We are a young company selling to goldsmiths' workshops, where a ring is now milled on one machine, faceted on another, and gold is lost on the way.
We need an enclosed CNC machining centre that does the whole job, with the first five working at customers this year.

1. It mills, drills, engraves, diamond-facets and gauges a ring in one clamping, with the outside and front edge free to the tools. The first job has an 18 mm bore. Other sizes, and bangles to 80 mm outside, must follow on the same machine.
2. It carries work and fixture to 2 kg, and bears 100 N of cutting force on a ring.
3. It takes our customers' ISO 12 holders, runs them at up to 60,000 rpm, and changes between at least eight tools unattended.
4. Level rapid moves reach 25 m/min. Cuts repeat within 0.02 mm.
5. Gold chips gather where they can be lifted out by hand. Cutting oil stays in the machine.
6. With all controls fitted it stands on 1,200 mm of width and 1,600 mm of depth. With its door open it stays under a 2.4 m ceiling. It weighs no more than 450 kg.
7. Supply is one 230 V, 16 A socket, 3 kW at most, and shop air at 6 bar.
8. The door stays locked until the tools stand still, and a 200 N tug on the shut door does nothing. EU machinery rules apply.
9. We plan 40 machines a year at no more than €35,000 each for parts and labour. Our trade is small-batch machine building. There is no money for moulds or casting patterns, and two fitters assemble everything.

---

**What one clamping demands**

Three tools must reach one ring: a fast spindle, a slow diamond cutter and a gauge. The ring must also tilt and turn. That makes X, Y and Z, a tilt axis A and a turning axis B.

The load case is 100 N on a ring 86 mm from the tilt axis, plus 2 kg at the same place: 100 × 0.086 + 2 × 9.81 × 0.086 = 10.3 N m.

**Letting the gold fall**

A table on top of a machine bed would collect chips round its rails. I turn it over. One slab carries X and Z on its upper face, and Y with the rotary unit hangs beneath. The head reaches down in front of the slab and the ring reaches forward from under it, so nothing but a hopper lies below the cut. The hopper's sides fall at 43° and 51° to a lift-out basket with a felt filter. Oil drips on into a tray with a drain cock.

**The slab**

Cast iron needs a pattern, which the brief rules out. A welded steel bed needs stress relief and a large mill. A lapped granite plate with bonded inserts is bought ready, and both faces serve as references.

It is 780 × 550 × 85 mm, or 0.78 × 0.55 × 0.085 × 2,750 = 100 kg. A slab under the whole 900 × 1,100 mm work room would weigh 231 kg and take the machine past 450 kg. Four short profile posts with 3 mm rubber pads carry it on an aluminium profile stand.

**How far the axes must go**

The probe, spindle and diamond wheel stand side by side, 182 mm from first to last. From the farthest stored tool to the probe over the ring, X needs 321 mm; it has 410. Y needs 211 mm and has 230. Picking up a tool takes Z 135 mm below its top; it has 150. With the ring tipped fully down, 30° below level, the cutter must stand at least 8 mm farther out of its holder to reach the ring's full width.

X and Y use 16 × 10 mm ball screws. At 3,000 rpm they give 30 m/min, where a 5 mm lead would give only 15. A 400 W servo of 1.27 N m gives 1.27 × 2π / 0.010 × 0.9 = 718 N. Z needs force more than speed, so it takes a 5 mm lead, 1,400 N and a brake. A 16 mm air cylinder carries 201 mm² × 0.6 MPa = 121 N of the slide's estimated 175 N.

Each axis runs on two size 15 rails with four blocks. The head hangs 181 mm in front of the front X rail, so its 175 N lifts the rear rail by 175 × 181 / 160 = 198 N at most, shared by two blocks.

The Y screw lies outside the right cheek, 184 mm off centre, because between the cheeks its front bearing support would stand in the cradle's way. At the 2,100 N peak each block takes 2,100 × 184 / 170 / 2 = 1.1 kN. I accept that, as such blocks are rated at 7 kN or more.

**Tilting and turning the ring**

A cradle held at one end would be simpler, but it would put all the cutting moment on one bearing. I hang it between two cheeks, which the carriage plate and a tie close to a box. A 200 W servo with brake and a 50:1 strain-wave reducer gives 0.64 × 50 × 0.75 = 24 N m against 10.3; the other 13.7 N m would hold 10 kg at 140 mm, more than the cradle's own imbalance.

B runs in two preloaded angular-contact bearings, belted 5:1 to a short servo, and gives about 3 N m. The ring needs 100 N × 11 mm = 1.1 N m.

Jaws outside the ring would cover what must be cut, so a cone spreads a slit collet inside it. A collet that reached through the ring would also stand in the way of diamonds on its front face, so collet and cone end 1 mm behind that face, and 5 of the ring's 6 mm sit on the collet. A spring pulls the cone and air releases it, so the grip outlasts an air failure. Once the cone is off its drawbar, the collet comes off with three screws, and other ring sizes or a bangle chuck use the same pilot.

**Three tools on one slide**

The spindle is a bought 1.2 kW, 60,000 rpm unit with an ISO 12 taper. It is too fast for faceting, and a facet's direction must be steered. So a separate wheel with three diamond tools turns at up to 3,000 rpm in a fork that swivels 180° either way. One belt swivels the fork. A shaft through the hollow swivel drives a second, which runs round two idlers to the wheel.

The wheel needs only two heights: clear of the stored tools, and cutting. An air cylinder does that without another servo and drive, which helps the price. It comes down on a shock absorber with a hardened stop, and a sprung rod lock of 180 N holds the head, estimated at 6 kg, when air fails. The gauge rides on a bought twin-rod air slide.

**A hood under a 2.4 m ceiling**

The door is curved and hinged in the roof. Swung 90°, its handle would reach 2,439 mm. At 60° the highest point is 2,057 mm and the handle stands at about 1,900 mm. Two 550 N gas springs hold it there, by estimate with 91 N m against 75. Should one lose its gas, the other's 91 / 2 = 45.5 N m would let the door fall on whoever leans in, so before release one of the two must lock mechanically when fully extended. The common kind has a tube that catches on the barrel's end and is pressed free by hand. Here that end lies 0.78 m behind the front, and whoever pressed the tube would lean in under the door. A lock that bears (75 − 45.5) / 0.083 = 355 N, with a release that is worked from the front, has still to be worked out.

The frame is 35 mm profile, partly rolled to an 800 mm radius, with 4 mm polycarbonate in its grooves. The cabinet forms the rear wall, so it adds no width.

**Making forty a year**

Stand and hood are sawn from extrusion, drilled and tapped in jigs. Carriages are milled from aluminium plate, mostly 15 mm thick, so most parts need two set-ups and a few cross holes. Shafts are turned from 42CrMo4; collet and cone are hardened and ground. Deck, hopper and tray are 1.5 mm stainless, cut, folded and welded. Where alignment matters, as between column and rail bars, parts are screwed tight and then reamed together for dowels.

Screws, guides, servos, reducer, spindle, chiller and drives are bought.

**Cables, stops and building order**

Conduits arch from a mast and a terminal box behind the head. The Y conduit loops under the slab. Sealed glands keep oil mist out of the cabinet.

A stop cuts the valves at once, lets the drives brake, and removes their torque after 3 s. The door's bolt is drawn only through a standstill monitor on spindle and wheel.

The fitters build the stand, then hang Y and the rotary unit under the slab and lower it by hoist as one piece. X, Z and the heads follow, then hood and cabinet. Tray, tank and chiller go in between the right-hand legs.

**Check against the brief**

1. One clamping: met in layout for the outside and the front face of the 18 mm ring. Facets on its front edge need at least 30° of tilt. Turned straight up, a flat front face is out of reach of the diamond wheel in its lowered, cutting position: its tips stand at most 1,018 mm above the floor, and the upturned ring's face is at 1,024. Tilted 40° from there about the A axis, which lies at 935 mm, the face meets the wheel behind its lowest point: the wheel's axis then stands at 935 + (89 + 37) × cos 40° + 11 × sin 40° = 1,039 mm at most, and it can rise to 1,055. Collet and cone end 1 mm behind the face, out of the diamonds' way. Other collets and the bangle chuck are still to be designed.
2. 2 kg and 100 N: the drives of X, Y, Z, A and B suffice on a ring. The diamond wheel itself cuts with only 0.6 / 0.037 = 16 N steadily. The collet's grip is 310 N / tan(10.6° + 8.5°) × 0.15 × 9 mm = 1.2 N m against 1.1 when dry. Oiled, with 0.1 for friction, it is 0.95: missed, so a stronger spring has to be worked out, then tested. On an 80 mm bangle B holds only 3 / 0.04 = 75 N steadily.
3. Tools: met, with nine holders, one of them in the spindle, and 60,000 rpm. At a tool change the raised wheel passes the stored holders by only 2 mm.
4. Rapids: met by calculation, 30 m/min. Repeating within 0.02 mm: to be tested. The class 7 screws are read only at the motors, so screw growth goes unseen: X's 0.32 m from fixed bearing to nut grow 0.02 mm in about 5 K. Scales or a correction must be settled.
5. Chips and oil: to be tested. Chips thrown behind the hopper land on the deck and must be brushed forward. The blast air passes no mist filter on its way out of the hood yet; an outlet with one must be added.
6. Space: met, about 1,003 × 1,376 mm over console and handwheel, and 2,057 mm high with the door open. Mass: 400 kg, to be confirmed on the scales.
7. Supply: designed for 3 kW, or 13 A, and 6 bar, but spindle, chiller, servos and 24 V supply are rated at 1.2 + 0.45 + 2.0 + 0.15 = 3.8 kW. The controller needs a limit on what runs together; the draw is to be tested.
8. Door: the lock is rated at 1,000 N against 200, but sits 330 mm right of the middle. How far the left corner gives is to be calculated; it may need a second catch. The safety circuit is to be validated, and the 4 mm panes checked against a tool broken at 60,000 rpm. The machinery rules are missed as long as one failed gas spring lets the open door fall. The hand pendant hangs before the door's edge and must be lifted off before the door opens, until its hanger is moved aside.
9. Price: not costed. Bought granite, sawn profile, processes without moulds or patterns, and the air lift serve it, but parts and hours must be priced before release. Five machines this year depend on delivery times not yet known.

Two weak spots remain. Only the controller keeps the parked diamond head off the A drive's cover, and the cradle out from under the column. The wheel's 6 mm belt limits its peak to 1 N m, and its twisted run needs a life test. The model still lacks the open door's mechanical lock and its release, the stronger collet spring and the mist filter's outlet.

design.py (build123d, millimetres) builds the pieces and their assembly, and ends with product, the parts list, where each made piece names the folder of its shop programs. Its other words: bodies: what moves as one, the first standing still; joins: how the copies of a body hold; joints: a tree, each at 0 in the pose drawn; stops: copies that meet at the end of a range; loops: pins that close a linkage; couples: gears, screws, belts and cables; followers: pushed along until they touch; springs: their two ends; cables: drawn only; order: each copy with the way it comes from, and how far; show: about six seconds of the product at work; beside: lies by the product; yearly: how many are made in a year; spec: the ratings, loads, sizes and flows of such a product; drives: what moves each axis; tools: tool points with their payload; unit: two parts of one bought reducer or screw; tolerances: datums, sizes and fits that matter, by piece. Part 1 of 7:

FILE: design.py
"""An enclosed CNC centre that mills and diamond-cuts rings and bangles.

The granite slab carries X and Z above it and Y, A and B below it. The head holds a milling spindle,
a diamond wheel on a swivel, and a probe. x runs to the right, y to the back from the hood's front face.
"""

import math
from contextlib import contextmanager

from build123d import *


RIGHT, BACK, UP = Vector(1, 0, 0), Vector(0, 1, 0), Vector(0, 0, 1)
LEFT, FRONT, DOWN = -RIGHT, -BACK, -UP
ORIGIN = Vector(0, 0, 0)
SIDES = (-1, 1)


def both(size):
    return (-size, size)


def grid(xs, ys, zs):
    """Every point of the given coordinates; each is one number or several."""
    many = lambda v: v if isinstance(v, (tuple, list, range)) else (v,)
    return [Vector(x, y, z) for x in many(xs) for y in many(ys) for z in many(zs)]


def facing(at, way, across=None):
    """The plane at a point whose normal is way."""
    return Plane(at, x_dir=across or (BACK if abs(way.X) > 0.99 else (RIGHT - way * way.X).normalized()), z_dir=way)


def spot(at, way, across=None):
    return facing(at, way, across).location


def polar(radius, degrees):
    return radius * math.cos(math.radians(degrees)), radius * math.sin(math.radians(degrees))


def bolt_circle(count, d, at, way, start=0):
    return [facing(at, way).from_local_coords(polar(d / 2, start + 360 * k / count)) for k in range(count)]


def thread(points, way, d, depth, pitch=None, male=False):
    """The threads of a bought part."""
    return [{"male": male, "d": d, "pitch": pitch or PITCH[d], "from": Vector(p), "to": Vector(p) + way * depth} for p in points]


# ---------------------------------------------------------------- sizes: fasteners and standard parts
PITCH = {3: 0.5, 4: 0.7, 5: 0.8, 6: 1, 8: 1.25, 10: 1.5, 12: 1.75, 16: 2}
TAP_DRILL = {3: 2.5, 4: 3.3, 5: 4.2, 6: 5, 8: 6.8, 16: 14}
CLEARANCE = {3: 3.4, 4: 4.5, 5: 5.5, 6: 6.6, 8: 9}
COUNTERBORE = {3: 6.5, 4: 8, 5: 10, 6: 11, 8: 15}
SINK = {3: 3, 4: 4.5, 5: 5.5, 6: 6.5, 8: 9}  # depth of a counterbore that hides the head
CAP_HEAD = {3: (5.5, 2.5), 4: (7, 3), 5: (8.5, 4), 6: (10, 5), 8: (13, 6)}  # ISO 4762: head, key
BUTTON_HEAD = {3: (5.7, 2), 4: (7.6, 2.5), 5: (9.5, 3), 6: (10.5, 4), 8: (14, 5)}  # ISO 7380: head, key
BEARINGS = {"6001": (12, 28, 8), "7001 pair": (12, 28, 16), "6004": (20, 42, 12), "7005": (25, 47, 12), "6805": (25, 37, 7), "688": (8, 16, 5), "708": (8, 22, 7)}
WASHER = {4: (4.3, 9, 0.8), 5: (5.3, 10, 1), 8: (8.4, 16, 1.6)}  # ISO 7089: bore, outside, thickness
DOWEL_LONG, DOWEL_IN = 24, 9  # ISO 2338 pins pass a plate and stand this deep in the piece behind it
LEAD_IN, REAMER_RUN_OUT, PRESS_FIT, FLAT_WIDE, FLAT_DEEP = 0.5, 1, 0.01, 4, 0.5
# Screws that clamp sheet or a thin flange stretch too little to stay tight. They are bought with a polyamide locking patch, DIN 267-28.
LOCKED_SCREWS = {"Button": ((4, 6), (4, 8), (4, 10), (5, 12), (6, 12), (8, 12), (8, 16)), "Cap": ((4, 8), (4, 10), (8, 25))}
SHEET = 1.5
PLATE = 15  # tooling plate of the carriages
ALUMINIUM, EXTRUSION, SHEET_ALUMINIUM = "aluminium 6061-T6", "aluminium 6063-T6", "aluminium 5052-H32"
STAINLESS, TURNING_STAINLESS, SHAFT_STEEL, SHEET_STEEL = "stainless steel 304", "stainless steel 303", "alloy steel 42CrMo4", "steel DC01"
ANODISED, SILVER, BLACK, PALE = "#c9cdd0 anodised aluminium", "#c4c9cc paint", "#1e2024 plastic", "#cfc9c5 paint"


# ---------------------------------------------------------------- sizes: stand
WIDTH, DEPTH, HEIGHT = 900, 1300, 1850
HOOD_DEPTH = 1100
CELL, SLOT_OPEN, SLOT_WIDE, SLOT_LIP, SLOT_DEPTH, PROFILE_WALL = 45, 10, 20, 5, 12.5, 2.5  # 45 series profile, slot 10
LEG = 2 * CELL
LEG_X, LEG_YS = 385, (95, 1045)
LEG_BOTTOM, DECK_Z = 65, 735
FLOOR_OF_DECK = DECK_Z + SHEET
SIDE_LENGTH, CROSS_LENGTH = LEG_YS[1] - LEG_YS[0] - LEG, 2 * LEG_X - LEG
STAND_Y = sum(LEG_YS) / 2
BEAM_X, BEAM_Z = LEG_X - CELL / 2, DECK_Z - 2 * CELL
BEAM_CORES = (-1.5 * CELL, -0.5 * CELL, 0.5 * CELL)
SHELF_RAIL_Z, LOW_RAIL_Z = 126, 146
TOP_RAIL_YS, TOP_RAIL_Z = (680, 940), DECK_Z - CELL / 2
KEY_HOLE, CORE_THREAD, CONNECTOR = 14.5, 24, (19, 25, 3)  # the plate spreads a screw's 12 kN on the slot's lips, to 55 MPa
FOOT_PLATE, FOOT_D, FOOT_HEIGHT = 12, 105, 30
FOOT_SCREWS = grid(both(CELL / 2), both(CELL / 2), 0)
TRAY = (820, SIDE_LENGTH - 4, 60)
TRAY_Z = SHELF_RAIL_Z + CELL / 2
TRAY_DRAIN = Vector(300, 380, 0)
DECK = (WIDTH + 2 * SHEET, HOOD_DEPTH + 2 * SHEET, 30)
DECK_SCREWS, DECK_EARTH = grid(both(BEAM_X), -340, SHEET), Vector(160, 480, 0)
LIP_BOLT_X, LIP_BOLT_Y = 347, 400
HOPPER, HOPPER_Y, HOPPER_COLLAR, HOPPER_DROP, HOPPER_FLAT = (676, 560), 285, 30, 240, 160
OUTLET_D, OUTLET_WALL, OUTLET_LENGTH, DRAIN_D = 114.3, 2, 36, 104
GUSSET_Z, GUSSET_THICK, GUSSET_REACH, GUSSET_SEAT, GUSSET_BOLT_ZS, GUSSET_SCREW_OUT = 645, 30, 45, 6, (0, 42), 38
HOPPER_SLOPE = math.degrees(math.atan2(HOPPER_DROP, HOPPER[0] / 2 - HOPPER_FLAT / 2 - 2 * SHEET))  # of its sides
TANK, TANK_AT, TANK_LID_LIP = (222, 310, 200), (-286, 310), 12
FILLER_AT, PUMP_AT = Vector(-62, -20, 0), Vector(58, -40, 0)
PUMP_SCREWS = grid(both(30), both(22), 0)
CHILLER_UNIT = "spindle chiller 230 V 450 W, with pump and flow switch"
CHILLER, CHILLER_AT, CHILLER_FEET = (370, 350, 232), (-205, 780), 8
CHILLER_VENTS = [Vector(42 + 9.5 * i, -CHILLER[1] / 2, 34 + 9.5 * k) for i in range(13) for k in range(20) if k > 1 or i < 7]
CHILLER_VENT, CHILLER_LID, CHILLER_RETURN, CHILLER_SEAM = 6, 20, 17, 0.6  # square vents; the lid's rim, the side panel's return, and their seams
CHILLER_FACE_SCREWS, CHILLER_SIDE_SCREWS = [(-30, 230), (80, 20)], (-120, 60)
AIR_UNIT = "air service unit G1/4 with regulator, pressure switch and monitored dump valve 24 V 2 W with soft start, 0.6 MPa"
AIR_BAR = 6  # the cylinders' supply; only the blast is throttled
AIR_UNIT_AT = Vector(-LEG_X - CELL, LEG_YS[0] + CELL / 2, 655)
PEDAL_AT = (136, -30)


def hopper_side(x):
    """How high the outside of the hopper's side stands over its floor, at x from the middle."""
    up, out = polar(2 * SHEET, HOPPER_SLOPE)
    return 2 * SHEET - up + (x - HOPPER_FLAT / 2 - out) * math.tan(math.radians(HOPPER_SLOPE))


# ---------------------------------------------------------------- sizes: granite and the three ball-screw axes
SLAB, SLAB_FACE, SLAB_BOTTOM = (780, 550, 85), 500, 1010
SLAB_TOP = SLAB_BOTTOM + SLAB[2]
POST_YS, POST_BOLT, POST_PLATE, POST_PAD = (580, 900), 60, (CELL, 150), 3
POST_LENGTH = SLAB_BOTTOM - FLOOR_OF_DECK - 2 * PLATE - POST_PAD
POST_CORES, POST_BOLTS = grid(0, both(CELL / 2), 0), grid(0, both(POST_BOLT), 0)

RAIL_WIDE, RAIL_HIGH, RAIL_PITCH, RAIL_END, RAIL_SINK = 15, 12.5, 60, 20, 5.3  # size 15 profile rail
BLOCK_LONG, BLOCK_WIDE, BLOCK_HIGH, BLOCK_HOLE = 57, 34, 24, 13
BLOCK_CLEAR, RACEWAY_PLAY = 0.5, 0.07
BLOCK_THREADS = thread(grid(both(BLOCK_HOLE), both(BLOCK_HOLE), BLOCK_HIGH), DOWN, 4, 7)
X_RAIL, Y_RAIL, Z_RAIL, LIFT_RAIL = 700, 460, 340, 250

SERVO, SERVO_PILOT, SERVO_SHAFT, SERVO_FLANGE, ENCODER = 60, 50, 30, 7, 22  # 60 mm servo flange
SERVO_HOLES = bolt_circle(4, 70, ORIGIN, UP, 45)
SERVO_LENGTH = {"400 W": 85, "400 W brake": 120, "200 W": 80, "200 W short": 70, "200 W brake": 116}
SERVOS = {kind: f"AC servo motor {kind[:5]} 230 V, {1.27 if '400' in kind else 0.64} N m, with multi-turn encoder" + " and 24 V brake" * ("brake" in kind)
          + f", {length} long" * ("short" in kind) for kind, length in SERVO_LENGTH.items()}
SERVO_FLAT = 4.5  # from the axis to the flat of the 11 mm shaft

X_TRAVEL, Y_TRAVEL, Z_TRAVEL = 410, 230, 150
X_DRAWN, Y_DRAWN, Z_DRAWN = 10, 175, 125  # how far each nut stands from the start of its travel
SCREW_D, X_LEAD, Z_LEAD = 16, 10, 5
NUT_D, NUT_BODY, NUT_FLANGE, NUT_FLANGE_D, NUT_FLATS = 28, 40, 10, 48, 40  # DIN 69051 flange nut
NUT_HOLES = [Vector(0, *polar(19, a)) for a in (-45, 0, 45, 135, 180, 225)]
HOUSING_WIDE, HOUSING_SCREWS = 52, grid(both(12), both(20), 0)
SUPPORT_WIDE, SUPPORT_LONG, BRACKET_LONG, OVER_SCREW, BUMPER = 66, 30, 65, 30, 6
TALL, LOW = BLOCK_HIGH + PLATE + NUT_FLATS / 2, 31  # height of the screw over its mounting face
# On the granite an end support has a long sole: the screw's 2100 N pull 0.7 kN on an insert. On the column two pins take Z's 4200 N.
SOLE_LONG, SOLE_HIGH, Z_SUPPORT_PINS = 122, 18, grid(15, both(12), 0)
SUPPORT_FEET, SOLE_FEET, Z_SUPPORT_FEET = grid(18, both(25), 0), grid(112, both(25), 0), grid((8, 22), both(25), 0)
BRACKET_FEET, FOOT_GRIP, SUPPORT_FACE_HOLES = grid((-22, -52), both(25), 0), 30, grid(0, 0, (8, 19))
Z_BRACKET_PINS = grid(-37, both(25), 0)  # they keep the motor's bearing in line with the end support's
SUPPORT_COVER_SCREWS, BRACKET_COVER_SCREWS = grid(21, both(10), 0), grid(-57, both(10), 0)
PAIR_SEAT, BEARING_SHOULDER = 17, 22
CAP_PROFILE = [(22, -1), (27.9, -1), (27.9, 0.2), (52, 0.2), (52, 5.5), (51, 6), (22, 6)]  # the flange stands 0.2 clear, so the spigot clamps the outer rings
CAP_SCREWS = bolt_circle(8, 40, (0, 0, 6), UP)
COUPLING_D, COUPLING_LONG, COUPLING_AT = 32, 34, 14
SWITCH, SWITCH_GAP, SWITCH_HOLES, SWITCH_SPACER = 12, 1.5, grid(both(8), 0, 0), 15  # a home switch looks sideways at what passes it
SWITCH_OFF = SWITCH_GAP + SWITCH / 2

HEAD_X, CARRIAGE_WIDE = -255, 190
X_SCREW_Y, X_RAIL_SPREAD, X_RAIL_X, X_BLOCK_X = 600, 80, -30, 60
X_START = HEAD_X - NUT_BODY / 2 - X_DRAWN - BUMPER - SUPPORT_LONG
X_BASE_Z, COLUMN_BACK, COLUMN_Z, COLUMN_HIGH = SLAB_TOP + BLOCK_HIGH, SLAB_FACE - 2, 1045, 425
COLUMN_FACE = COLUMN_BACK - PLATE
X_BASE_YS, X_BRIDGE, COVER_WAY = (COLUMN_BACK - X_SCREW_Y, 100), 24, 38
RIB_X, RIB_THICK, RIB_HIGH, RIB_FEET, RIB_SCREW_ZS = 86, 12, 250, both(53), (36, 116, 196)
RIB_Z = X_BASE_Z + PLATE
BASE_EDGE_SCREWS, BASE_EDGE_PINS = (-30, 0, 30), both(60)
X_COVER_WIDE, X_COVER_HIGH = SUPPORT_WIDE + 7, 45
X_SWITCH_AT = Vector(-340, X_SCREW_Y + X_RAIL_SPREAD + BLOCK_WIDE / 2 + SWITCH_OFF, SLAB_TOP)  # sees the left guide block 5 before the stop
Z_SWITCH_AT = Vector(HOUSING_WIDE / 2 + SWITCH_OFF, 0, 221)  # sees the nut housing 5 below the top

Z_RAIL_X, Z_BAR_WIDE, Z_BAR_HIGH, Z_BAR_SCREW_X, Z_BAR_SCREW_ZS = 76, 34, 39, 70, (30, 170, 310)
Z_BAR_PIN_ZS, DATUM_EDGE = (50, 290), 3  # the left rail lies against an edge, and the right one is set to it
Z_NUT_HEIGHT = Z_BAR_HIGH + BLOCK_HIGH - LOW
SLIDE_BACK, SLIDE_Z, SLIDE_HIGH, SLIDE_STEP, SLIDE_RIGHT = COLUMN_FACE - Z_BAR_HIGH - BLOCK_HIGH, 1170, 185, 35, 224
SLIDE_FACE = SLIDE_BACK - PLATE
Z_BLOCK_ZS = (40, 150)
Z_NUT_Z = COLUMN_Z + SUPPORT_LONG + BUMPER + Z_DRAWN + NUT_BODY / 2
Z_COVER_ZS, Z_COVER_DEEP, Z_COVER_SCREW_ZS = (1386, 1477), 83, (360, 405)
COLUMN_GLANDS = grid(both(60), PLATE, 385)
Z_COVER_GROMMET_XS, Z_COVER_GROMMET_DEEP, HEAD_VALVE_SCREWS = both(55), 40, grid((52, 72), -14, 0)

Y_SCREW_X, Y_RAIL_X, Y_BLOCK_YS = 184, 86, (-26, 144)
Y_SWITCH_AT = Vector(Y_RAIL_X + BLOCK_WIDE / 2 + SWITCH_OFF, 945, SLAB_BOTTOM)  # sees the rear guide block 5 before the stop
Y_NUT_Y = SLAB_FACE + SUPPORT_LONG + BUMPER + Y_DRAWN + NUT_BODY / 2
Y_PLATE_Z, Y_PLATE_YS, Y_TAB = SLAB_BOTTOM - BLOCK_HIGH - PLATE, both(180), 22
CHEEK_X, CHEEK, CHEEK_RIB, Y_BOX_Y = 105, 20, 6, 60
CHEEK_SCREW_YS, CHEEK_PIN_YS = (-165, -75, 15, 90), (-115, 65)
TIE_Y, TIE_HIGH, TIE_SCREW_XS, TIE_SCREW_ZS = -138, 66, both(45), (-24, -54)  # with the plate it closes the cheeks to a box, just behind the cradle's sweep

MAST_AT, MAST, MAST_FOOT = Vector(6, 780, SLAB_TOP), (44, 40, 330), (90, 60, 12)
MAST_FOOT_BOLTS, MAST_SCREWS = grid(both(34), 0, 0), grid(both(10), 0, 0)
MAST_BOX, MAST_BOX_Z = (90, 190, 56), 1343
TERMINAL_BOX, TERMINAL_BOX_AT = (130, 100, 90), Vector(280, 810, SLAB_TOP)
VALVE_BLOCK_AT, VALVE_BLOCK_SCREWS = Vector(298, 545, SLAB_BOTTOM), grid(both(24), 0, 0)
MAGAZINE_COVER_AT, MAGAZINE_COVER_SCREWS = Vector(-212, 540, SLAB_BOTTOM), grid(both(70), 0, 0)


def rail_holes(length):
    gaps = (length - 2 * RAIL_END) // RAIL_PITCH
    return [RAIL_PITCH * (k - gaps / 2) for k in range(gaps + 1)]


def block_holes(centres):
    return [c + d for c in centres for d in both(BLOCK_HOLE)]


def motor_face(travel):
    """From the end support's outer face to the motor's flange."""
    return SUPPORT_LONG + 2 * BUMPER + NUT_BODY + NUT_FLANGE + travel + BRACKET_LONG


# ---------------------------------------------------------------- sizes: rotary unit, from the point where A and B cross
A_Y, A_Z, A_DRAWN, A_RANGE = 385, 935, 90, (-110, 120)  # A is 0 with the faceplate up
CHEEK_TOP, CHEEK_BOSS, CHEEK_END = Y_PLATE_Z - A_Z, 55, Y_NUT_Y + CHEEK_SCREW_YS[-1] + 15 - A_Y
CRADLE_X = CHEEK_X - 2
GEAR_PILOT, GEAR_FLANGE, GEAR_SPIGOT, GEAR_RATIO = 72, 93, 67, 50  # strain wave unit size 20
GEAR_STEPS = (3, 22, 32, 38)  # from the output face: pilot, flange, spigot, end
GEAR_BOLTS, OUTPUT_BOLTS = bolt_circle(6, 82, ORIGIN, UP), bolt_circle(6, 32, ORIGIN, UP)
ADAPTER, ADAPTER_THICK, GENERATOR_SCREW = 101, 30, 44
ADAPTER_PLUG = Vector(0, -ADAPTER / 2, GENERATOR_SCREW - GEAR_STEPS[2])  # a screw shuts the key's way to the wave generator, and keeps the reducer's grease in
A_COVER_LONG, A_COVER_CHAMFER, A_COVER_TOP, A_COVER_SCREW_ZS = 169, 25, 55, (-20, 10)
A_COVER_STAY = A_COVER_LONG - 8  # a spacer ties the cover's walls behind the motor
TRUNNION, TRUNNION_SCREW_Z, TRUNNION_PIN_Z, TRUNNION_DOWEL = (15, 44, 72), 24, 12, (5, 14, 6)  # the dowel: size, length, depth in the trunnion
DIAMOND_LAND, DIAMOND_RIDGE = 1.2, 4  # across the head of a diamond pin
HOME_CAM = (-32, 52)  # the tail trunnion's foot and head: the home switch sees it from A = 58 to the end of the range, and nothing else
# 3 degrees past each end of A's range, the drive trunnion's foot meets a steel pin in a rubber sleeve on the left cheek.
A_OVERRUN, A_STOP_R, A_STOP_FOOT, A_BUFFER = 3, 70, 68, (6, 14, 8)  # the sleeve: bore, outside, length
A_STOP_ASIDE = A_OVERRUN + math.degrees(math.asin((TRUNNION[1] + A_BUFFER[1]) / 2 / A_STOP_R))
A_STOPS = [Vector(0, *polar(A_STOP_R, end - A_DRAWN - 90 + side * A_STOP_ASIDE)) for side, end in zip(SIDES, A_RANGE)]
SET_BACK, EAR = 16, 22  # the cradle stands behind the A axis, so that the ring swings close round it; its back clears slab and door at the ends of Y
PIN_PROFILE = [(0, 0), (19, 0), (20 + 4 * PRESS_FIT, 1), (20 + 4 * PRESS_FIT, 15), (25, 15), (25, 21), (20 + PRESS_FIT, 21), (20 + PRESS_FIT, 32.5), (19, 33), (0, 33)]
CRADLE = [(CRADLE_X, -36), (CRADLE_X, 36), (30, 62), (-30, 62), (-CRADLE_X, 36), (-CRADLE_X, -36), (-40, -104), (40, -104)]  # its lower half
CRADLE_FACE, CRADLE_BACK, BELT_FLOOR, B_PLATE = -34, 38, 20, 10
CRADLE_BODY, EAR_FACE = CRADLE_X - TRUNNION[0], TRUNNION[1] / 2 - SET_BACK
B_BEARING_ZS, B_MOTOR_DROP, B_TEETH, MOTOR_TEETH, B_BELT_Z = (-24, 6), 72, 100, 20, 22
B_COVER_SCREWS, B_PLATE_SCREWS = grid(both(62), 0, (24, -28)), grid(both(48), 0, (-52, -82))
B_PLATE_JOINT, B_SLACK, B_TAKE_UP = -40, 4, 1.5  # the motor's plate slides in to take the belt, and out to tension it
B_FLANGE, B_NOSE, B_END, SEAL_D, SEAL_WIDE = 60, -35, 40, 75, 8  # DIN 3760 seal
# The spring pulls 310 N
COLLET_TIP, COLLET_SLIT, COLLET_SLIT_LONG, COLLET_FREE, RING_BORE, RING_WIDE = -104, 0.8, 38, 17.95, 18, 6
RING_PROUD = 1  # the ring's face stands this far in front of collet and cone, free to the diamonds
CONE_LONG, CONE_SLOT, JAM_SCREW, DRAWBAR = 18, (2, 1.5), 8, 130
SPRING = {"wire": 3, "outer": 16, "active_coils": 6, "free_length": 36, "fitted_length": 31}
DRAWBAR_HEAD = COLLET_TIP + JAM_SCREW + DRAWBAR
SPRING_TOP = DRAWBAR_HEAD - 1.6
SPRING_SEAT, FACEPLATE_D, FACEPLATE_THICK, FACEPLATE_SCREWS = SPRING_TOP - SPRING["fitted_length"], 120, 8, bolt_circle(8, 52, ORIGIN, UP)
# The shaft's own nose centres faceplate and collet. Each ring size has its collet, and bangles their chuck, with this pilot and flange
COLLET_SEAT, SPIGOT, NOSE_BORE, NOSE_BORE_DEEP, NOSE_LEAD_IN, COLLET_CORNER = B_NOSE - FACEPLATE_THICK, 40, 22, 10, 1, 0.6
COLLET_FLANGE, COLLET_SCREWS, DRIVE_PIN = (39, 5), bolt_circle(3, 31, ORIGIN, UP, 60), Vector(15.5, 0, 0)
B_SHAFT_PROFILE = [(NOSE_BORE + 2 * NOSE_LEAD_IN, COLLET_SEAT), (SPIGOT - 1, COLLET_SEAT), (SPIGOT - 0.03, COLLET_SEAT + 0.5), (SPIGOT - 0.03, B_NOSE), (B_FLANGE - 1, B_NOSE), (B_FLANGE, B_NOSE + 0.5),
                   (B_FLANGE, -27), (31, -27), (31, -24), (25, -24), (25, 30), (22.6, 30), (22.6, 33), (25, 33), (25, B_END - 1), (23, B_END), (17, B_END), (17, SPRING_SEAT),
                   (9, SPRING_SEAT), (9, COLLET_SEAT + NOSE_BORE_DEEP), (NOSE_BORE, COLLET_SEAT + NOSE_BORE_DEEP), (NOSE_BORE, COLLET_SEAT + NOSE_LEAD_IN)]
B_KEY, B_KEY_Z, KEY_FLOOR, KEYWAY_TOP = (8, 14, 5), 25, 9.4, 14.5  # DIN 6885-3, the low key of a 25 shaft
FACEPLATE_PROFILE = [(SPIGOT, 0), (FACEPLATE_D - 2, 0), (FACEPLATE_D, 1), (FACEPLATE_D, FACEPLATE_THICK), (SPIGOT + 1, FACEPLATE_THICK), (SPIGOT, FACEPLATE_THICK - LEAD_IN)]
COLLET_FACE, COLLET_PILOT, TAPER, TAPER_LONG = COLLET_SEAT - COLLET_TIP, NOSE_BORE - 0.01, (15, 12), 8
COLLET_LONG, COLLET_NECK = COLLET_FACE + NOSE_BORE_DEEP - 1, COLLET_FACE - COLLET_FLANGE[1]
COLLET_PROFILE = [(TAPER[0], 0), (COLLET_FREE, 0), (COLLET_FREE, RING_WIDE - RING_PROUD), (20, RING_WIDE - RING_PROUD), (20, COLLET_NECK - COLLET_CORNER), (20 + 2 * COLLET_CORNER, COLLET_NECK), (COLLET_FLANGE[0], COLLET_NECK), (COLLET_FLANGE[0], COLLET_FACE),
                  (COLLET_PILOT + 2 * COLLET_CORNER, COLLET_FACE), (COLLET_PILOT, COLLET_FACE + COLLET_CORNER), (COLLET_PILOT, COLLET_LONG - LEAD_IN), (NOSE_BORE - 1, COLLET_LONG), (TAPER[0], COLLET_LONG),
                  (TAPER[0], 12), (TAPER[1], 12), (TAPER[1], TAPER_LONG)]  # thin behind the taper, so the fingers spring
CONE_PROFILE = [(8, 0), (TAPER[0], 0), (TAPER[1] - 0.3, 1.1 * TAPER_LONG), (TAPER[1] - 0.3, CONE_LONG), (8, CONE_LONG)]
RELEASE, RELEASE_LONG, RELEASE_STROKE, RELEASE_GAP, RELEASE_SCREWS = 54, 36, 5, 3, grid(both(19), both(19), 0)  # ISO 21287, bore 40
NOZZLE_X, NOZZLE_BEND, NOZZLE_BLOCK, NOZZLE_SCREW_ZS, TABLE_HOSE, SPINDLE_HOSE = 72, 72, (16, 22), (-15, -7), 55, 35
MAGAZINE = [(-165, 64), (14, 64), (14, 106), (31, 106), (31, 149), (-165, 149)]  # from the left cheek's middle
MAGAZINE_THICK, MAGAZINE_TOP, NOTCH_END = 20, 32, 160
MAGAZINE_SCREWS, POCKET_PITCH = grid(0, (71, 106, 142), 0), 37  # the spindle's body passes the next holder
SETTER_AT = Vector(0, 88, 0)  # it is low, and stands where the diamond wheel passes
POCKETS = [Vector(x - POCKET_PITCH * k, SETTER_AT.Y + y, 0) for x, y, count in ((-38, 0, 4), (16, POCKET_PITCH, 5)) for k in range(count)]
A_SWITCH_AT = Vector(CRADLE_X + SWITCH_OFF - CHEEK_X, 0, CHEEK_TOP)
BELT_PITCH, BELT_BACK, FLANGE_THICK = 3, 1.2, 0.7  # HTD 3M
SWIVEL_TAKE_UP, HEAVY_WASHER = 1, 1.6  # the swivel motor slides this far either way, to tension its belt; thick washers bridge its holes


def pulley_d(teeth):
    return teeth * BELT_PITCH / math.pi - 0.76


# ---------------------------------------------------------------- sizes: spindle, probe and diamond head
SPINDLE_MOTOR = "water-cooled spindle motor 1.2 kW 230 V, 60000 rpm, with pneumatic ISO 12 tool clamp and its three sensors"
SPINDLE_D, SPINDLE_NOSE_Z, SPINDLE_BODY, SPINDLE_CAP, SPINDLE_CAP_D = 62, 1086, 244, 90, 78
CLAMP, CLAMP_Z, CLAMP_CHAMFER, CLAMP_BEVEL, CLAMP_SLIT = (100, 84, 104), 1146, 20, 12, 1.5
CLAMP_BACK = 66  # from the spindle to the slide: the cutter passes in front of the A cover while the wheel cuts
SPINDLE_Y = SLIDE_FACE - CLAMP_BACK
CLAMP_FEET, CLAMP_SCREWS, CLAMP_SINK = grid(both(39), CLAMP_BACK, (36, 96)), grid(39, -CLAMP[1] / 2, (20, 52, 84)), 18
CLAMP_FACE_SCREWS, CLAMP_NOZZLE = grid(both(12.5), -CLAMP[1] / 2, (30, 75)), Vector(-CLAMP[0] / 2, -10, 28)
CLAMP_PINS, CLAMP_SPOT_HOLES, NEEDLE_VALVE_AT = grid(both(39), CLAMP_BACK, 66), grid(-37, -CLAMP[1] / 2, (90, 98)), Vector(-78, -PLATE, 120)
HOLDER_FLANGE, TOOL_TIP = 9, -53  # ISO 12 holder, from its gauge plane

PROBE_PLATE, PROBE_PLATE_THICK = [(-42, 20), (20, 20), (20, 139), (-34, 139), (-34, 213), (-80, 213), (-80, 66), (-42, 66)], 8
PROBE_X, PROBE_SLIDE, PROBE_SLIDE_Z, PROBE_STROKE, PROBE_ROD_X = -57, (46, 20, 147), 66, 125, 11
PROBE_SLIDE_SCREWS, PROBE_HOLDER_SCREWS, PROBE_REACH, PROBE_TIP = grid(both(19), 0, (20, 127)), grid(both(16), 0, -5), 9, -62
AMPLIFIER_AT, AMPLIFIER_SCREWS = Vector(-6, -PROBE_PLATE_THICK, 119), grid(both(18), 0, 0)
PROBE_CYLINDER = f"twin-rod guided air cylinder, bore 10, stroke {PROBE_STROKE}, with end lock and two end switches"

MOUNT, MOUNT_SCREW, CYLINDER_AXIS, CYLINDER_NOSE, ROD_OUT = (40, 22, 12), 14, BLOCK_HIGH / 2, 16, 38  # ISO 6432 cylinder, bore 16; its rod stands 38 out when it is in
BALANCE_X, BALANCE_STROKE, ROD_FOOT_THICK, ROD_FOOT_SCREWS = 115, 200, 8, grid(0, (-10, -29), 0)
BALANCE_OUT = Z_DRAWN + (BALANCE_STROKE - Z_TRAVEL) / 2  # Z's travel lies in the middle of its stroke
BALANCE_Z = COLUMN_Z - ROD_FOOT_THICK + ROD_OUT + BALANCE_OUT - MOUNT[2]
# Up, the wheel clears the stored holders at a tool change. Down, a stop on a hardened anvil sets its height, 2 before the piston's end.
# Without air a sprung lock grips the rod wherever it stands.
LIFT_X, LIFT_RAIL_X, LIFT_BLOCK_ZS, LIFT_STROKE, LIFT_UP, LIFT_DOWN, ROD_LOCK = 161, 42, (95, 155), 125, 28, 95, 36
LIFT_AIR_CYLINDER = f"air cylinder ISO 6432, bore 16, stroke {LIFT_STROKE}, with spring-applied rod lock 180 N and two end switches"
LIFT_PLATE, LUG_Z, HEAD_Z = (132, 12, LIFT_RAIL), 2, 1205
LIFT_FACE, LIFT_MOUNT_Z = SLIDE_FACE - BLOCK_HIGH - LIFT_PLATE[1], HEAD_Z + LUG_Z + ROD_OUT + LIFT_UP - MOUNT[2]
STOP_ARM, STOP_ARM_SCREWS, ANVIL = ((20, 52), 56, 12), grid((28, 44), LIFT_PLATE[1] / 2, 0), (12, 3, 6, 8)  # the anvil: head and its height, shank and its length
LIFT_STOP_AT = Vector(36, LIFT_PLATE[1] + BLOCK_HIGH + PLATE / 2, 0)
LIFT_STOP_OUT = HEAD_Z + LIFT_RAIL - LIFT_DOWN - SLIDE_Z - SLIDE_HIGH - ANVIL[1]
ANVIL_AT = Vector(LIFT_X + LIFT_STOP_AT.X, -PLATE / 2, SLIDE_HIGH)
HEAD_PLATE_XS, HEAD_PLATE_YS, HEAD_PLATE, MOTOR_SPACING = (-33, 107), (-32, 34), 30, 72
HEAD_SCREWS, HEAD_FACE_HOLES = grid((-58, -28, 28), 0, 9) + [Vector(28, 0, 21)], grid((-21, 30), HEAD_PLATE_YS[0], 11)
SWIVEL_X, SWIVEL_Y = HEAD_X + LIFT_X - MOTOR_SPACING / 2, LIFT_FACE - HEAD_PLATE_YS[1]
MANIFOLD, MANIFOLD_AT = (10, 20, 78), Vector(MOTOR_SPACING / 2, -21, HEAD_PLATE)
JUNCTION_BOX, JUNCTION_BOX_Z = (112, 86, 62), 1359
SWIVEL_TEETH, SWIVEL_BELT_Z, UPPER_BEARING_Z, FORK_Z = 50, -13, 14, -18
SWIVEL_PROFILE = [(16 - PRESS_FIT, -20), (21.97, -20), (21.97, FORK_Z), (44, FORK_Z), (44, SWIVEL_BELT_Z), (25, SWIVEL_BELT_Z), (25, 18.5), (22.6, 18.5), (22.6, 21), (25, 21), (25, 25.5), (23, 26.5),
                  (19, 26.5), (19, -6), (14, -6), (14, -15), (16 - PRESS_FIT, -15)]
DRIVE_PROFILE = [(0, -35), (7, -35), (8 + PRESS_FIT / 2, -34.5), (8 + PRESS_FIT / 2, -15), (10.5, -15), (10.5, -5.5), (18, -5.5), (18, 25), (11, 25), (11, -0.3), (10.8, -0.3), (10.8, -1), (0, -1)]
DRIVE_SCREW_Z = 15
FORK_XS, FORK_WIDE, FORK_HIGH, FORK_SCREWS, HOUSING_X = (-28, 22), 46, 23, [Vector(0, -18, 0), Vector(0, 18, 0), Vector(-18, 0, 0)], 10
FORK_HOUSING_SCREWS, FORK_FACE_HOLES, FORK_END_SCREW = grid(16, both(18), 0), grid(both(11), -FORK_WIDE / 2, -9), Vector(FORK_XS[0], 0, -7)
WHEEL_Z, WHEEL_HOUSING_LONG, IDLER_AT, IDLER_WEB, IDLER_WIDE = -80, 28, Vector(34, 0, -39), 10, 8.4
IDLER_SLOT, GREASE_PLUG = Vector(1, 0, 1), Vector(14, -FORK_WIDE / 2, 0)  # the idlers slide this far either way, which takes up 4 mm of belt
IDLER_R, IDLER_Y = pulley_d(MOTOR_TEETH) / 2, (IDLER_WEB + IDLER_WIDE) / 2 + WASHER[5][2]
WHEEL_SHAFT_END, WHEEL_THREAD, WHEEL_PULLEY_WIDE, WHEEL_PULLEY_COLLAR = 53, (0.75, 6.5), 8, 1.8  # the thread: pitch and length
WHEEL_SHAFT_PROFILE = [(0, -20.5), (7, -20.5), (7.98, -20), (7.98, 8), (12, 8), (12, HOUSING_X), (8, HOUSING_X), (8, WHEEL_SHAFT_END - 0.5), (7, WHEEL_SHAFT_END), (0, WHEEL_SHAFT_END)]
WHEEL_ZS, WHEEL_HUB, WHEEL_LUG, WHEEL_LUG_WIDE, TOOL_SEAT, TOOL_RADIUS, TOOL_SCREW = (-10, 8), 20, 31, 16, 16, 37, 24
WHEEL_BELT_X, WHEEL_BELT_Z = IDLER_AT.X + IDLER_R + BELT_BACK / 2, IDLER_AT.Z + IDLER_R + BELT_BACK / 2
WHEEL_PULLEY_X = HOUSING_X + WHEEL_HOUSING_LONG + WHEEL_PULLEY_COLLAR
SWIVEL_FLAT, DRIVE_FLAT = Vector(12.5 - FLAT_DEEP, 0, SWIVEL_BELT_Z + 5.5), Vector(0, 4 - FLAT_DEEP, WHEEL_BELT_Z)
WHEEL_FLATS = grid(FLAT_DEEP - 4, 0, (0, WHEEL_PULLEY_X + WHEEL_PULLEY_WIDE / 2))
NOSE_PROFILE = [(4.5, -14), (16, -14), (34, -3), (34, 0), (8, 0), (8, -11), (4.5, -11)]


# ---------------------------------------------------------------- sizes: hood and door
BAR, GROOVE, GROOVE_DEEP, PANE = 35, 6.2, 8, 4  # hood profile, with one glazing groove
GASKET_WIDE, GASKET = 10, 2.8  # as sold; the groove squeezes it by a fifth
PANE_LAP, SKIRT_LAP = GROOVE_DEEP - 1, GROOVE_DEEP - 0.2  # the gasket goes to the groove's floor, the pane stays 1 short of it
SIDE_X, INNER_X = (WIDTH - BAR) / 2, WIDTH / 2 - BAR
ARC_R = 800
ARC, MID_R = Vector(0, ARC_R, HEIGHT - ARC_R), ARC_R - BAR / 2
POST_FOOT, ARCH_FOOT = 739, 869
RAIL_ZS = (FLOOR_OF_DECK + BAR / 2, ARCH_FOOT - BAR / 2, ARCH_FOOT + BAR / 2)  # base, skirt top, sill
REAR_Y, TOP_RAIL_HEIGHT = HOOD_DEPTH - BAR / 2, HEIGHT - 1.5 * BAR
END_SINK, ARCH_SINKS, END_THREAD, SIDE_RAIL_THREAD, CAP_D = 27, (23, 22), 19, 21, 13.5
SILL_SCREW_X, SILL_SINK, ROOF_SCREW_YS = 250, 22, (60, 200)
SKIRT_THICK, SKIRT_HIGH, SKIRT_SCREW_XS = 6, RAIL_ZS[1] - RAIL_ZS[0] - BAR + 2 * SKIRT_LAP, (-20, 15, 147, 305)
CABINET_SCREW_ZS, CORNER, CORNER_SCREW = (810, 1300, 1700), 40, 24
DOOR_X, ROOF_X, DOOR_GAP = INNER_X - 1 - BAR / 2, INNER_X - BAR / 2, 3
DOOR_RAIL_Z = RAIL_ZS[2] + BAR + DOOR_GAP
DOOR_FOOT = DOOR_RAIL_Z + BAR / 2
HINGE_ANGLE, HINGE_R, HINGE_LONG, HINGE_LEAF, HINGE_GAP, HINGE_BAR, DOOR_SWING = 75, ARC_R - 2, 750, 3, 3, 20, 60  # open, the handle is 1900 above the floor
HINGE_SCREWS, HINGE_BAR_SCREWS = grid(range(-340, 341, 136), 0, 0), grid(0, (-3.5, 10), 0)  # two in each end of a bar bear the gas springs' twist
HINGE_HOLE = 4.8  # ISO 273 coarse, as the row of holes is long
HANDLE_LONG, HANDLE_SCREW_X, DOOR_CAP_X, DOOR_SWITCH_X = 262, 100, -367, 330
HANDLE = [(0, -7), (0, 7), (-22, 7), (-25, 4), (-25, -9), (-21, -9), (-21, 1), (-19, 3), (-12, 3), (-10, 1), (-10, -7)]
DOOR_SWITCH, DOOR_SWITCH_HOLES, DOOR_SWITCH_REACH, LOCK_BOLT = (90, 24, 22), grid(both(36), 0, 0), 18.8, 10  # lock and actuator stand 0.4 apart
LOCK_PLATE, LOCK_Z, LOCK_SCREWS, LOCK_AT = (28, 70, 3), 975, grid(0, (-22, 0), 0), Vector(0, 21, 0)
LOCK_LEAD, LOCK_LEAD_D = LOCK_AT + Vector(-5.3, -6, 0), 3.2
LEVER_THICK, LEVER_PIN, LEVER_SCREW_YS, LEVER_SEAT = 16, (66, -50), (-40, -90), -53  # from the hinge's axis
# Open, the gas springs give 91 N m against the door's 75
STRUT_PIN, STRUT_BRACKET_SCREW, STRUT_EYE, SHOULDER, GAS_STROKE = Vector(0, 1010, 1775), 18, 10, 12, 160
GAS_SPRING = f"gas spring 8/18, stroke {GAS_STROKE}, 550 N, with eyes"


def on_arc(degrees, radius=MID_R):
    """From the arc's centre; 0 is the front and 90 the top. z is radial, y runs toward the back."""
    out, rise = polar(radius, degrees)
    return Pos(0, -out, rise) * Rot(90 - degrees, 0, 0)


def arc_degrees(length):
    return math.degrees(length / MID_R)


DOOR_END, ROOF_START = HINGE_ANGLE - arc_degrees(HINGE_GAP), HINGE_ANGLE + arc_degrees(HINGE_GAP)
DOOR_BAR_ANGLE, ROOF_BAR_ANGLE = DOOR_END - arc_degrees(BAR / 2), ROOF_START + arc_degrees(BAR / 2)
HINGE = Pos(ARC) * on_arc(HINGE_ANGLE, HINGE_R)
LEVER_EYE = (HINGE * Pos(0, *LEVER_PIN)).position
STRUT_SHUT = (STRUT_PIN - LEVER_EYE).length
STRUT_STROKE = (STRUT_PIN - (HINGE * Rot(-DOOR_SWING, 0, 0) * Pos(0, *LEVER_PIN)).position).length - STRUT_SHUT


# ---------------------------------------------------------------- sizes: boxes, console and cabinet
BOX_WALL, BOX_LID, WIRING_ROOM, CONDUIT_THREAD, GROMMET_HOLE = 3, 4, 20, 32, 32
CONDUIT, WIDE_CONDUIT, POWER_LEAD, ENCODER_LEAD, SIGNAL_LEAD = 24, 27, 6.5, 5, 4
# The seals of the glands that take several leads: a hole for each, and a blank pin in those not used
LEAD_HOLES = [(Vector(-4, 0), POWER_LEAD), (Vector(4, 0), ENCODER_LEAD), (Vector(1, 6), SIGNAL_LEAD), (Vector(1, -6), SIGNAL_LEAD)]
ENTRY_HOLES = LEAD_HOLES + [(Vector(-6, 8), SIGNAL_LEAD)]
CONDUIT_GLAND_LONG, LEAD_GLAND_LONG, ENTRY_GLANDS = 30, 22, ("Conduit gland", "Conduit gland", "Entry gland", "Wide conduit gland")
DECK_GROMMETS = grid((-260, -200), 250, SHEET)
CONSOLE_ZS, CONSOLE_THICK, CONSOLE_SCREW_ZS = (770, 990), 3, (790, 820, 965)
LEDGE_XS = (0, 14)  # two screw heads carry the pendant, and its magnets keep it against the bracket
BUTTON_BOX, BUTTON_BOX_Z, BUTTON_BOX_FACE = (94, 122, 66), 801, -2
STOP_AT, BUTTONS_AT, SOCKET_X = Vector(21, -34, 0), grid(-4, (32, 13, -6), 0), 28
PENDANT_AT, PENDANT_DEEP, PENDANT_BACK, PENDANT_WALL = Vector(-441, -5, 898), 43, 5, 3
PENDANT_SIDE = [(41, -99), (41, 2), (55, 22), (60, 72), (54, 99)]
PENDANT_CORNERS = (22, 14, 14, 60, 12)
PENDANT_SCREWS, MAGNETS = grid(both(33.5), -86, 0) + grid(both(47), 86, 0), grid(7, both(50), 0)
KEYPAD_Z, KEYPAD_SCREWS, KEY_D = 32, grid(both(32), -36, 0) + grid(both(44), 54, 0), 11
BLUE_KEYS, GREEN_KEYS, BLACK_KEYS, WHITE_KEY = grid((-20, 0, 20), 3, 0), grid((-20, 0, 20), (-12, -27), 0) + [Vector(24, 36, 0)], grid(both(20), -42, 0) + [Vector(-33, 36, 0)], Vector(40, 36, 0)
LAMP_AT, LAMP_D = Vector(-9, -39, 0), 4
DISPLAY, DISPLAY_Y, HANDWHEEL_D, HANDWHEEL_Y, PENDANT_LEAD_X, PENDANT_PORT_Z = (72, 18), 66, 48, -70, 7, 19
KNOB_THREAD = thread([(0, -21, 7.5)], BACK, 3, 18.4)

CABINET, CABINET_Z, COVER_LIP = (WIDTH, 1070, DEPTH - HOOD_DEPTH - 2 * SHEET), 1307, 22
CABINET_SPACERS, SPACER_LONG = grid(both(320), (443, 33, -447), 0), 20
CABINET_ENTRIES = grid((-280, -6), -165, 0) + grid((-200, 0), -430, 0)
CABINET_GLANDS, EARTH_STUD, GLAND_HOLE = grid((-380, -300, 260, 300, 340, 380, -160, 150), -CABINET[1] / 2, 90), Vector(-100, -CABINET[1] / 2, 90), 16.2
USB_AT, COVER_EARTH = Vector(200, -CABINET[1] / 2, 90), Vector(100, -460, 0)
COVER_SCREW_XS, COVER_SCREW_YS, COVER_SCREW_Z = both(300), both(350), CABINET[2] - 11
FAN_AT, FAN_SCREWS, ISOLATOR_AT = Vector(-WIDTH / 2, -380, 92), grid(both(52.5), both(52.5), 0), Vector(WIDTH / 2, -120, 100)
ISOLATOR = "main isolator switch 25 A 230 V with lockable handle"
PLUG_AT = Vector(120, 1270, 18.5)
SPLASH, SPLASH_TOP = (826, 590, 1), 1366
PANEL = (720, 960, 6)
SERVO_DRIVE, INVERTER, POWER_SUPPLY, MAINS_FILTER, HARNESS_BLOCK = (42, 150, 130), (90, 150, 135), (100, 160, 42), (60, 100, 45), (56, 56, 30)
DRIVES_AT = [Vector(-290 + 62 * k, 280, 0) for k in range(7)]
INVERTER_AT, SUPPLY_AT, FILTER_AT, BOARD_AT = Vector(220, 280, 0), Vector(100, 20, 0), Vector(230, 20, 0), Vector(-150, 20, 0)
BRAKING_RESISTOR, RESISTOR_AT = (40, 150, 30), Vector(300, 280, 0)
DIN_RAIL_AT, DIN_RAIL_LONG, DIN_SCREWS = Vector(0, -320, 0), 500, grid(both(235), 0, 0)
DIN_UNITS = {"Terminal strip": ((-100,), (125, 80, 64)), "Brake relays": ((-20,), (12.5, 90, 80)), "Safety relay": ((5,), (22.5, 99, 114)), "Door relay": ((32,), (22.5, 99, 114)),
             "Standstill monitor": ((59,), (22.5, 99, 114)), "Contactor": ((100, 150), (45, 78, 92)), "Breaker": ((200,), (36, 85, 76))}  # places on the rail, size
BOARD, BOARD_HOLES, STANDOFF = (220, 100, 1.6), grid((-105, 0, 105), both(45), 0), 14
PLUG_ROW_Y, DRIVE_PLUG_XS, OUTPUT_PLUG_X, INPUT_PLUG_XS, SUPPLY_PLUG_X = 35, range(-77, 78, 22), -73, (-19, 35), 92
USB_PLUG_AT = Vector(98, 18, 0)


def box_feet(size):
    return grid(0, both(size[1] / 2 - 25), 0)


def box_earth(size):
    """The earth screw passes the box's floor into what carries it, and bonds both."""
    return Vector(0, 10.5 - size[1] / 2, 0)


def lid_screws(size):
    return grid(both(size[0] / 2 - 6), both(size[1] / 2 - 6), size[2])


# The threaded ports of each box: place, the way out, thread, and what is screwed in.
PORTS = {"Junction box": [((0, 43, 29), BACK, 32, "Wide conduit gland"), ((-56, -20, 29), LEFT, 25, "Lead gland"), ((56, -20, 29), RIGHT, 25, "Lead gland")],
         "Mast box": [((0, 95, 26), BACK, 32, "Wide conduit gland"), ((0, -95, 26), FRONT, 32, "Conduit gland")],
         "Terminal box": [((0, 50, 45), BACK, 32, "Conduit gland"), ((-65, 0, 45), LEFT, 32, "Conduit gland"), ((39, -50, 45), FRONT, 25, "Lead gland"), ((-39, -50, 45), FRONT, 16, "Cable gland")],
         "Terminal box lid": [((x, 0, 90), UP, 32, "Conduit gland") for x in both(24)],
         "Button box": [((SOCKET_X, -61, 34), FRONT, 16, "Console socket"), ((35, -20, 0), DOWN, 16, "Cable gland")],
         "Button box lid": [(STOP_AT + UP * 66, UP, 22, None)] + [(p + UP * 66, UP, 12, None) for p in BUTTONS_AT]}
FINE_PITCH = {32: 1.5, 25: 1.5, 22: 1, 16: 1.5, 12: 0.75}


def box_threads(name, size=None):
    ports = [t for at, way, d, _ in PORTS.get(name, ()) for t in thread([at], -way, d, BOX_LID if "lid" in name else BOX_WALL, FINE_PITCH[d])]
    return ports + (thread([p + DOWN * BOX_LID for p in lid_screws(size)], DOWN, 3, 10) if size else [])


# ---------------------------------------------------------------- features, used inside BuildPart
STANDING = (Align.CENTER, Align.CENTER, Align.MIN)


def block(x, y, z, mode=Mode.ADD):
    """A pad or pocket between the given limits."""
    with Locations((sum(x) / 2, sum(y) / 2, sum(z) / 2)):
        Box(abs(x[1] - x[0]), abs(y[1] - y[0]), abs(z[1] - z[0]), mode=mode)


def boss(points, way, d, length, mode=Mode.ADD):
    with Locations(*(facing(p, way) for p in points)):
        Cylinder(d / 2, length, align=STANDING, mode=mode)


def recess(points, way, d, depth):
    """A round pocket or window that is milled, turned or laser-cut."""
    boss(points, way, d, depth, Mode.SUBTRACT)


def drilled(points, way, d, depth):
    recess(points, way, d, depth)


def reamed(points, way, d, depth, through=True):
    """An H7 hole; a blind one is drilled a little deeper."""
    recess(points, way, d, depth)
    if not through:
        recess(points, way, d - 0.2, depth + REAMER_RUN_OUT)


def tapped(points, way, size, depth, through=False, pitch=None):
    """A thread at its major diameter; a blind one is drilled 2.5 pitches deeper."""
    recess(points, way, size, depth)
    if not through:
        recess(points, way, TAP_DRILL[size], depth + 2.5 * PITCH[size])


def screw_holes(points, way, size, through, sink=None, wide=None):
    """Clearance holes, counterbored for the head unless sink is 0."""
    sink = SINK[size] if sink is None else sink
    if sink:
        drilled(points, way, wide or COUNTERBORE[size], sink)
    drilled(points, way, CLEARANCE[size], through)


def countersunk(points, way, d, depth, mouth):
    """A clearance hole with a 90 degree seat for the head."""
    recess(points, way, d, depth)
    with Locations(*(facing(p, way) for p in points)):
        Cone(mouth / 2, d / 2, (mouth - d) / 2, align=STANDING, mode=Mode.SUBTRACT)


def slotted(points, way, d, depth, run):
    """A through slot for a screw; run leads from the centre of one end, at each point, to the other."""
    with BuildSketch() as slot:
        with Locations((run.length / 2, 0)):
            SlotCenterToCenter(run.length, d)
    for p in points:
        extrude(facing(p, way, run.normalized()) * slot.sketch, amount=depth, dir=way, mode=Mode.SUBTRACT)


def shaft_flat(at, way):
    """A flat across a shaft along z, for a set screw; way points out of it."""
    with Locations(facing(at, way, UP)):
        Box(FLAT_WIDE, 30, 5, align=STANDING, mode=Mode.SUBTRACT)


def seat(points, way, d, depth):
    """A bored H7 seat with a lead-in chamfer."""
    recess(points, way, d, depth)
    with Locations(*(facing(p, way) for p in points)):
        Cone(d / 2 + LEAD_IN, d / 2, LEAD_IN, align=STANDING, mode=Mode.SUBTRACT)


def cut_threads(threads):
    """The tapped holes of a bought part."""
    holes = [Solid.make_cylinder(t["d"] / 2, (t["to"] - t["from"]).length, facing(t["from"], (t["to"] - t["from"]).normalized())) for t in threads if not t["male"]]
    add(holes, mode=Mode.SUBTRACT)


def outline(points, radii=None):
    """A closed sketch through the points; radii rounds the corners that it names by their index."""
    with BuildSketch() as sketch:
        with BuildLine():
            Polyline(*points, close=True)
        make_face()
        for index, radius in (radii or {}).items():
            fillet(sketch.vertices().sort_by_distance((*points[index], 0))[0], radius)
    return sketch.sketch


def pad(plane, points, thickness, radii=None, mode=Mode.ADD):
    extrude(plane * outline(points, radii), amount=thickness, dir=plane.z_dir, mode=mode)


def turn(profile, plane=Plane.XY, mode=Mode.ADD):
    """Revolves (diameter, z) points about the plane's normal."""
    half = Plane(plane.origin, x_dir=plane.x_dir, z_dir=-plane.y_dir) * outline([(d / 2, z) for d, z in profile])
    revolve(half, Axis(plane.origin, plane.z_dir), mode=mode)


def hexagon(across_flats, z0, z1, mode=Mode.ADD):
    pad(Plane.XY.offset(z0), [polar(across_flats / math.sqrt(3), 60 * k) for k in range(6)], z1 - z0, mode=mode)

def rounded_box(width, depth, z0, z1, radius, mode=Mode.ADD, at=(0, 0)):
    corners = [(at[0] + sx * width / 2, at[1] + sy * depth / 2) for sx, sy in ((-1, -1), (1, -1), (1, 1), (-1, 1))]
    pad(Plane.XY.offset(z0), corners, z1 - z0, dict.fromkeys(range(4), radius), mode)


def flange(root, width, angle, reach, thickness, shape=None):
    """A bend of inner radius = thickness at root (x along the bend, y outward, the sheet above z = 0), and the flat after it.
    Gives the plane at the flat's far edge, for a further bend."""
    pivot = Axis(root.from_local_coords((0, 0, 2 * thickness)), root.x_dir)
    edge = Face(Wire.make_polygon([root.from_local_coords((x, 0, z)) for x, z in ((-width / 2, 0), (width / 2, 0), (width / 2, thickness), (-width / 2, thickness))]))
    revolve(edge, pivot, angle)
    along, out = polar(2 * thickness, angle)
    flat = Plane(root.from_local_coords((0, out, 2 * thickness - along)), x_dir=root.x_dir, z_dir=root.z_dir.rotate(Axis(ORIGIN, root.x_dir), angle))
    pad(flat, shape or [(-width / 2, 0), (width / 2, 0), (width / 2, reach), (-width / 2, reach)], thickness)
    return Plane(flat.from_local_coords((0, reach, 0)), x_dir=flat.x_dir, z_dir=flat.z_dir)


def edge_at(way, distance):
    return Plane(way * distance, x_dir=way.cross(UP), z_dir=UP)


def pan(width, depth, height, walls=(RIGHT, BACK, LEFT, FRONT)):
    """A folded pan by its outer sizes; its walls close to 0.3 mm at the corners."""
    bend = 2 * SHEET
    block(both(width / 2 - bend), both(depth / 2 - bend), (0, SHEET))
    for way in walls:
        across, along = (width, depth) if way.X else (depth, width)
        half, reach = along / 2 - SHEET - 0.2, height - bend
        flange(edge_at(way, across / 2 - bend), along - 2 * bend, 90, reach, SHEET, [(-half, 0), (half, 0), (half, reach), (-half, reach)])


def vents(plane, count, length):
    """A row of slots through a sheet, each along the plane's x."""
    with BuildSketch() as slots:
        with GridLocations(0, 11, 1, count):
            SlotOverall(length, 6)
    extrude(plane * slots.sketch, amount=SHEET, dir=plane.z_dir, mode=Mode.SUBTRACT)


# ---------------------------------------------------------------- fasteners and bearings
def cap_screw(d, length):
    head, key = CAP_HEAD[d]
    with BuildPart() as part:
        turn([(0, -length), (d, -length), (d, 0), (head, 0), (head, 0.9 * d), (0.9 * head, d), (0, d)])
        hexagon(key, 0.45 * d, d, Mode.SUBTRACT)
    return part.part


def button_screw(d, length):
    head, key = BUTTON_HEAD[d]
    with BuildPart() as part:
        turn([(0, -length), (d, -length), (d, 0), (head, 0), (head, 0.1 * d), (0.87 * head, 0.28 * d), (1.25 * key, 0.55 * d), (0, 0.55 * d)])
        hexagon(key, 0.2 * d, d, Mode.SUBTRACT)
    return part.part


def countersunk_screw(d, length):
    with BuildPart() as part:
        turn([(0, -length), (d, -length), (d, -0.62 * d), (2.24 * d, 0), (0, 0)])
        hexagon(BUTTON_HEAD[d][1], -0.4 * d, 0, Mode.SUBTRACT)
    return part.part


def set_screw(d, length):
    with BuildPart() as part:
        turn([(0, -length), (0.78 * d, -length), (d, 0.12 * d - length), (d, 0), (0, 0)])
        hexagon(d / 2, -0.4 * length, 0, Mode.SUBTRACT)
    return part.part


def tapping_screw(d, length):
    with BuildPart() as part:
        turn([(0, -length), (0.2 * d, -length), (d, 0.8 * d - length), (d, 0), (1.9 * d, 0), (1.9 * d, 0.48 * d), (1.24 * d, 0.83 * d), (0, 0.83 * d)])
        block(both(0.45 * d), both(0.1 * d), (0.4 * d, d), Mode.SUBTRACT)
        block(both(0.1 * d), both(0.45 * d), (0.4 * d, d), Mode.SUBTRACT)
    return part.part


def dowel(d, length):
    with BuildPart() as part:
        turn([(0, 0), (0.8 * d, 0), (d, 0.1 * d), (d, length - 0.1 * d), (0.8 * d, length), (0, length)])
    return part.part


def nut(d, across_flats, height):
    with BuildPart() as part:
        hexagon(across_flats, 0, height)
        recess([ORIGIN], UP, d, height)
    return part.part


def ring(bore, outside, height):
    with BuildPart() as part:
        turn([(bore, 0), (outside, 0), (outside, height), (bore, height)])
    return part.part


def inner_ring(size):
    """Balls, cage and seals are left out of the two rings"""
    bore, outside, width = BEARINGS[size]
    return ring(bore, bore + 0.32 * (outside - bore), width)


def outer_ring(size):
    bore, outside, width = BEARINGS[size]
    return ring(bore + 0.32 * (outside - bore) + 0.1, outside, width)


def washer(size):
    return ring(*WASHER[size])


def make_large_washer():
    return ring(6.4, 20, 1.5)


def make_heavy_washer():
    return ring(4.3, 12, HEAVY_WASHER)


def make_sealing_washer():
    return ring(8.4, 16, 1.5)


def make_thin_nut_m6():
    return nut(6, 10, 3)


def lock_nut(d, across_flats, metal, height):
    with BuildPart() as part:
        add(nut(d, across_flats, metal))
        turn([(d, metal), (0.94 * across_flats, metal), (0.8 * across_flats, height), (d, height)])
    return part.part


def make_lock_nut_m4():
    return lock_nut(4, 7, 3.2, 5)


def make_lock_nut_m5():
    return lock_nut(5, 8, 4.7, 6.2)


def make_lock_nut_m6():
    return lock_nut(6, 10, 5.2, 7)


# ---------------------------------------------------------------- stand
def slotted_section(across, high):
    """A slotted profile of across x high cells, with an M8 core in each cell."""
    half, lip, deep, wide = SLOT_OPEN / 2, SLOT_LIP, SLOT_DEPTH, SLOT_WIDE / 2
    flank = [(half, 0), (half, lip), (wide, lip), (wide, lip + 3), (5.5, deep)]
    slot = outline(flank + [(-x, y) for x, y in reversed(flank)])
    xs, ys = ([(k - (n - 1) / 2) * CELL for k in range(n)] for n in (across, high))
    w, h = across * CELL, high * CELL
    with BuildSketch() as section:
        RectangleRounded(w, h, 3)
        for turn_by, mouths in ((0, grid(xs, -h / 2, 0)), (180, grid(xs, h / 2, 0)), (90, grid(w / 2, ys, 0)), (-90, grid(-w / 2, ys, 0))):
            with Locations(*mouths):
                add(slot, rotation=turn_by, mode=Mode.SUBTRACT)
        with Locations(*grid(xs, ys, 0)):
            Circle(TAP_DRILL[8] / 2, mode=Mode.SUBTRACT)
        with Locations(*grid(both(w / 2 - 6.25), both(h / 2 - 6.25), 0)):
            Rectangle(7.5, 7.5, mode=Mode.SUBTRACT)
        for x in xs[1:]:
            with Locations((x - CELL / 2, 0)):
                Rectangle(SLOT_WIDE, h - 2 * PROFILE_WALL, mode=Mode.SUBTRACT)
        for y in ys[1:]:
            with Locations((0, y - CELL / 2)):
                Rectangle(w - 2 * PROFILE_WALL, SLOT_WIDE, mode=Mode.SUBTRACT)
    return section.sketch


def key_holes(points, way, through):
    """A connector screw passes the profile, and its head bears on a steel plate behind the lips of the far slot."""
    drilled(points, way, KEY_HOLE, through - 2 * SLOT_LIP)


def leg_bolts(hand):
    """Where the side rails and the cross rail are bolted to a front leg; hand points to the middle of the stand."""
    side = grid(hand * CELL / 2, -CELL, [BEAM_Z + z - LEG_BOTTOM for z in BEAM_CORES]) + grid(both(CELL / 2), -CELL, SHELF_RAIL_Z - LEG_BOTTOM)
    return side, grid(-hand * CELL, CELL / 2, LOW_RAIL_Z - LEG_BOTTOM)
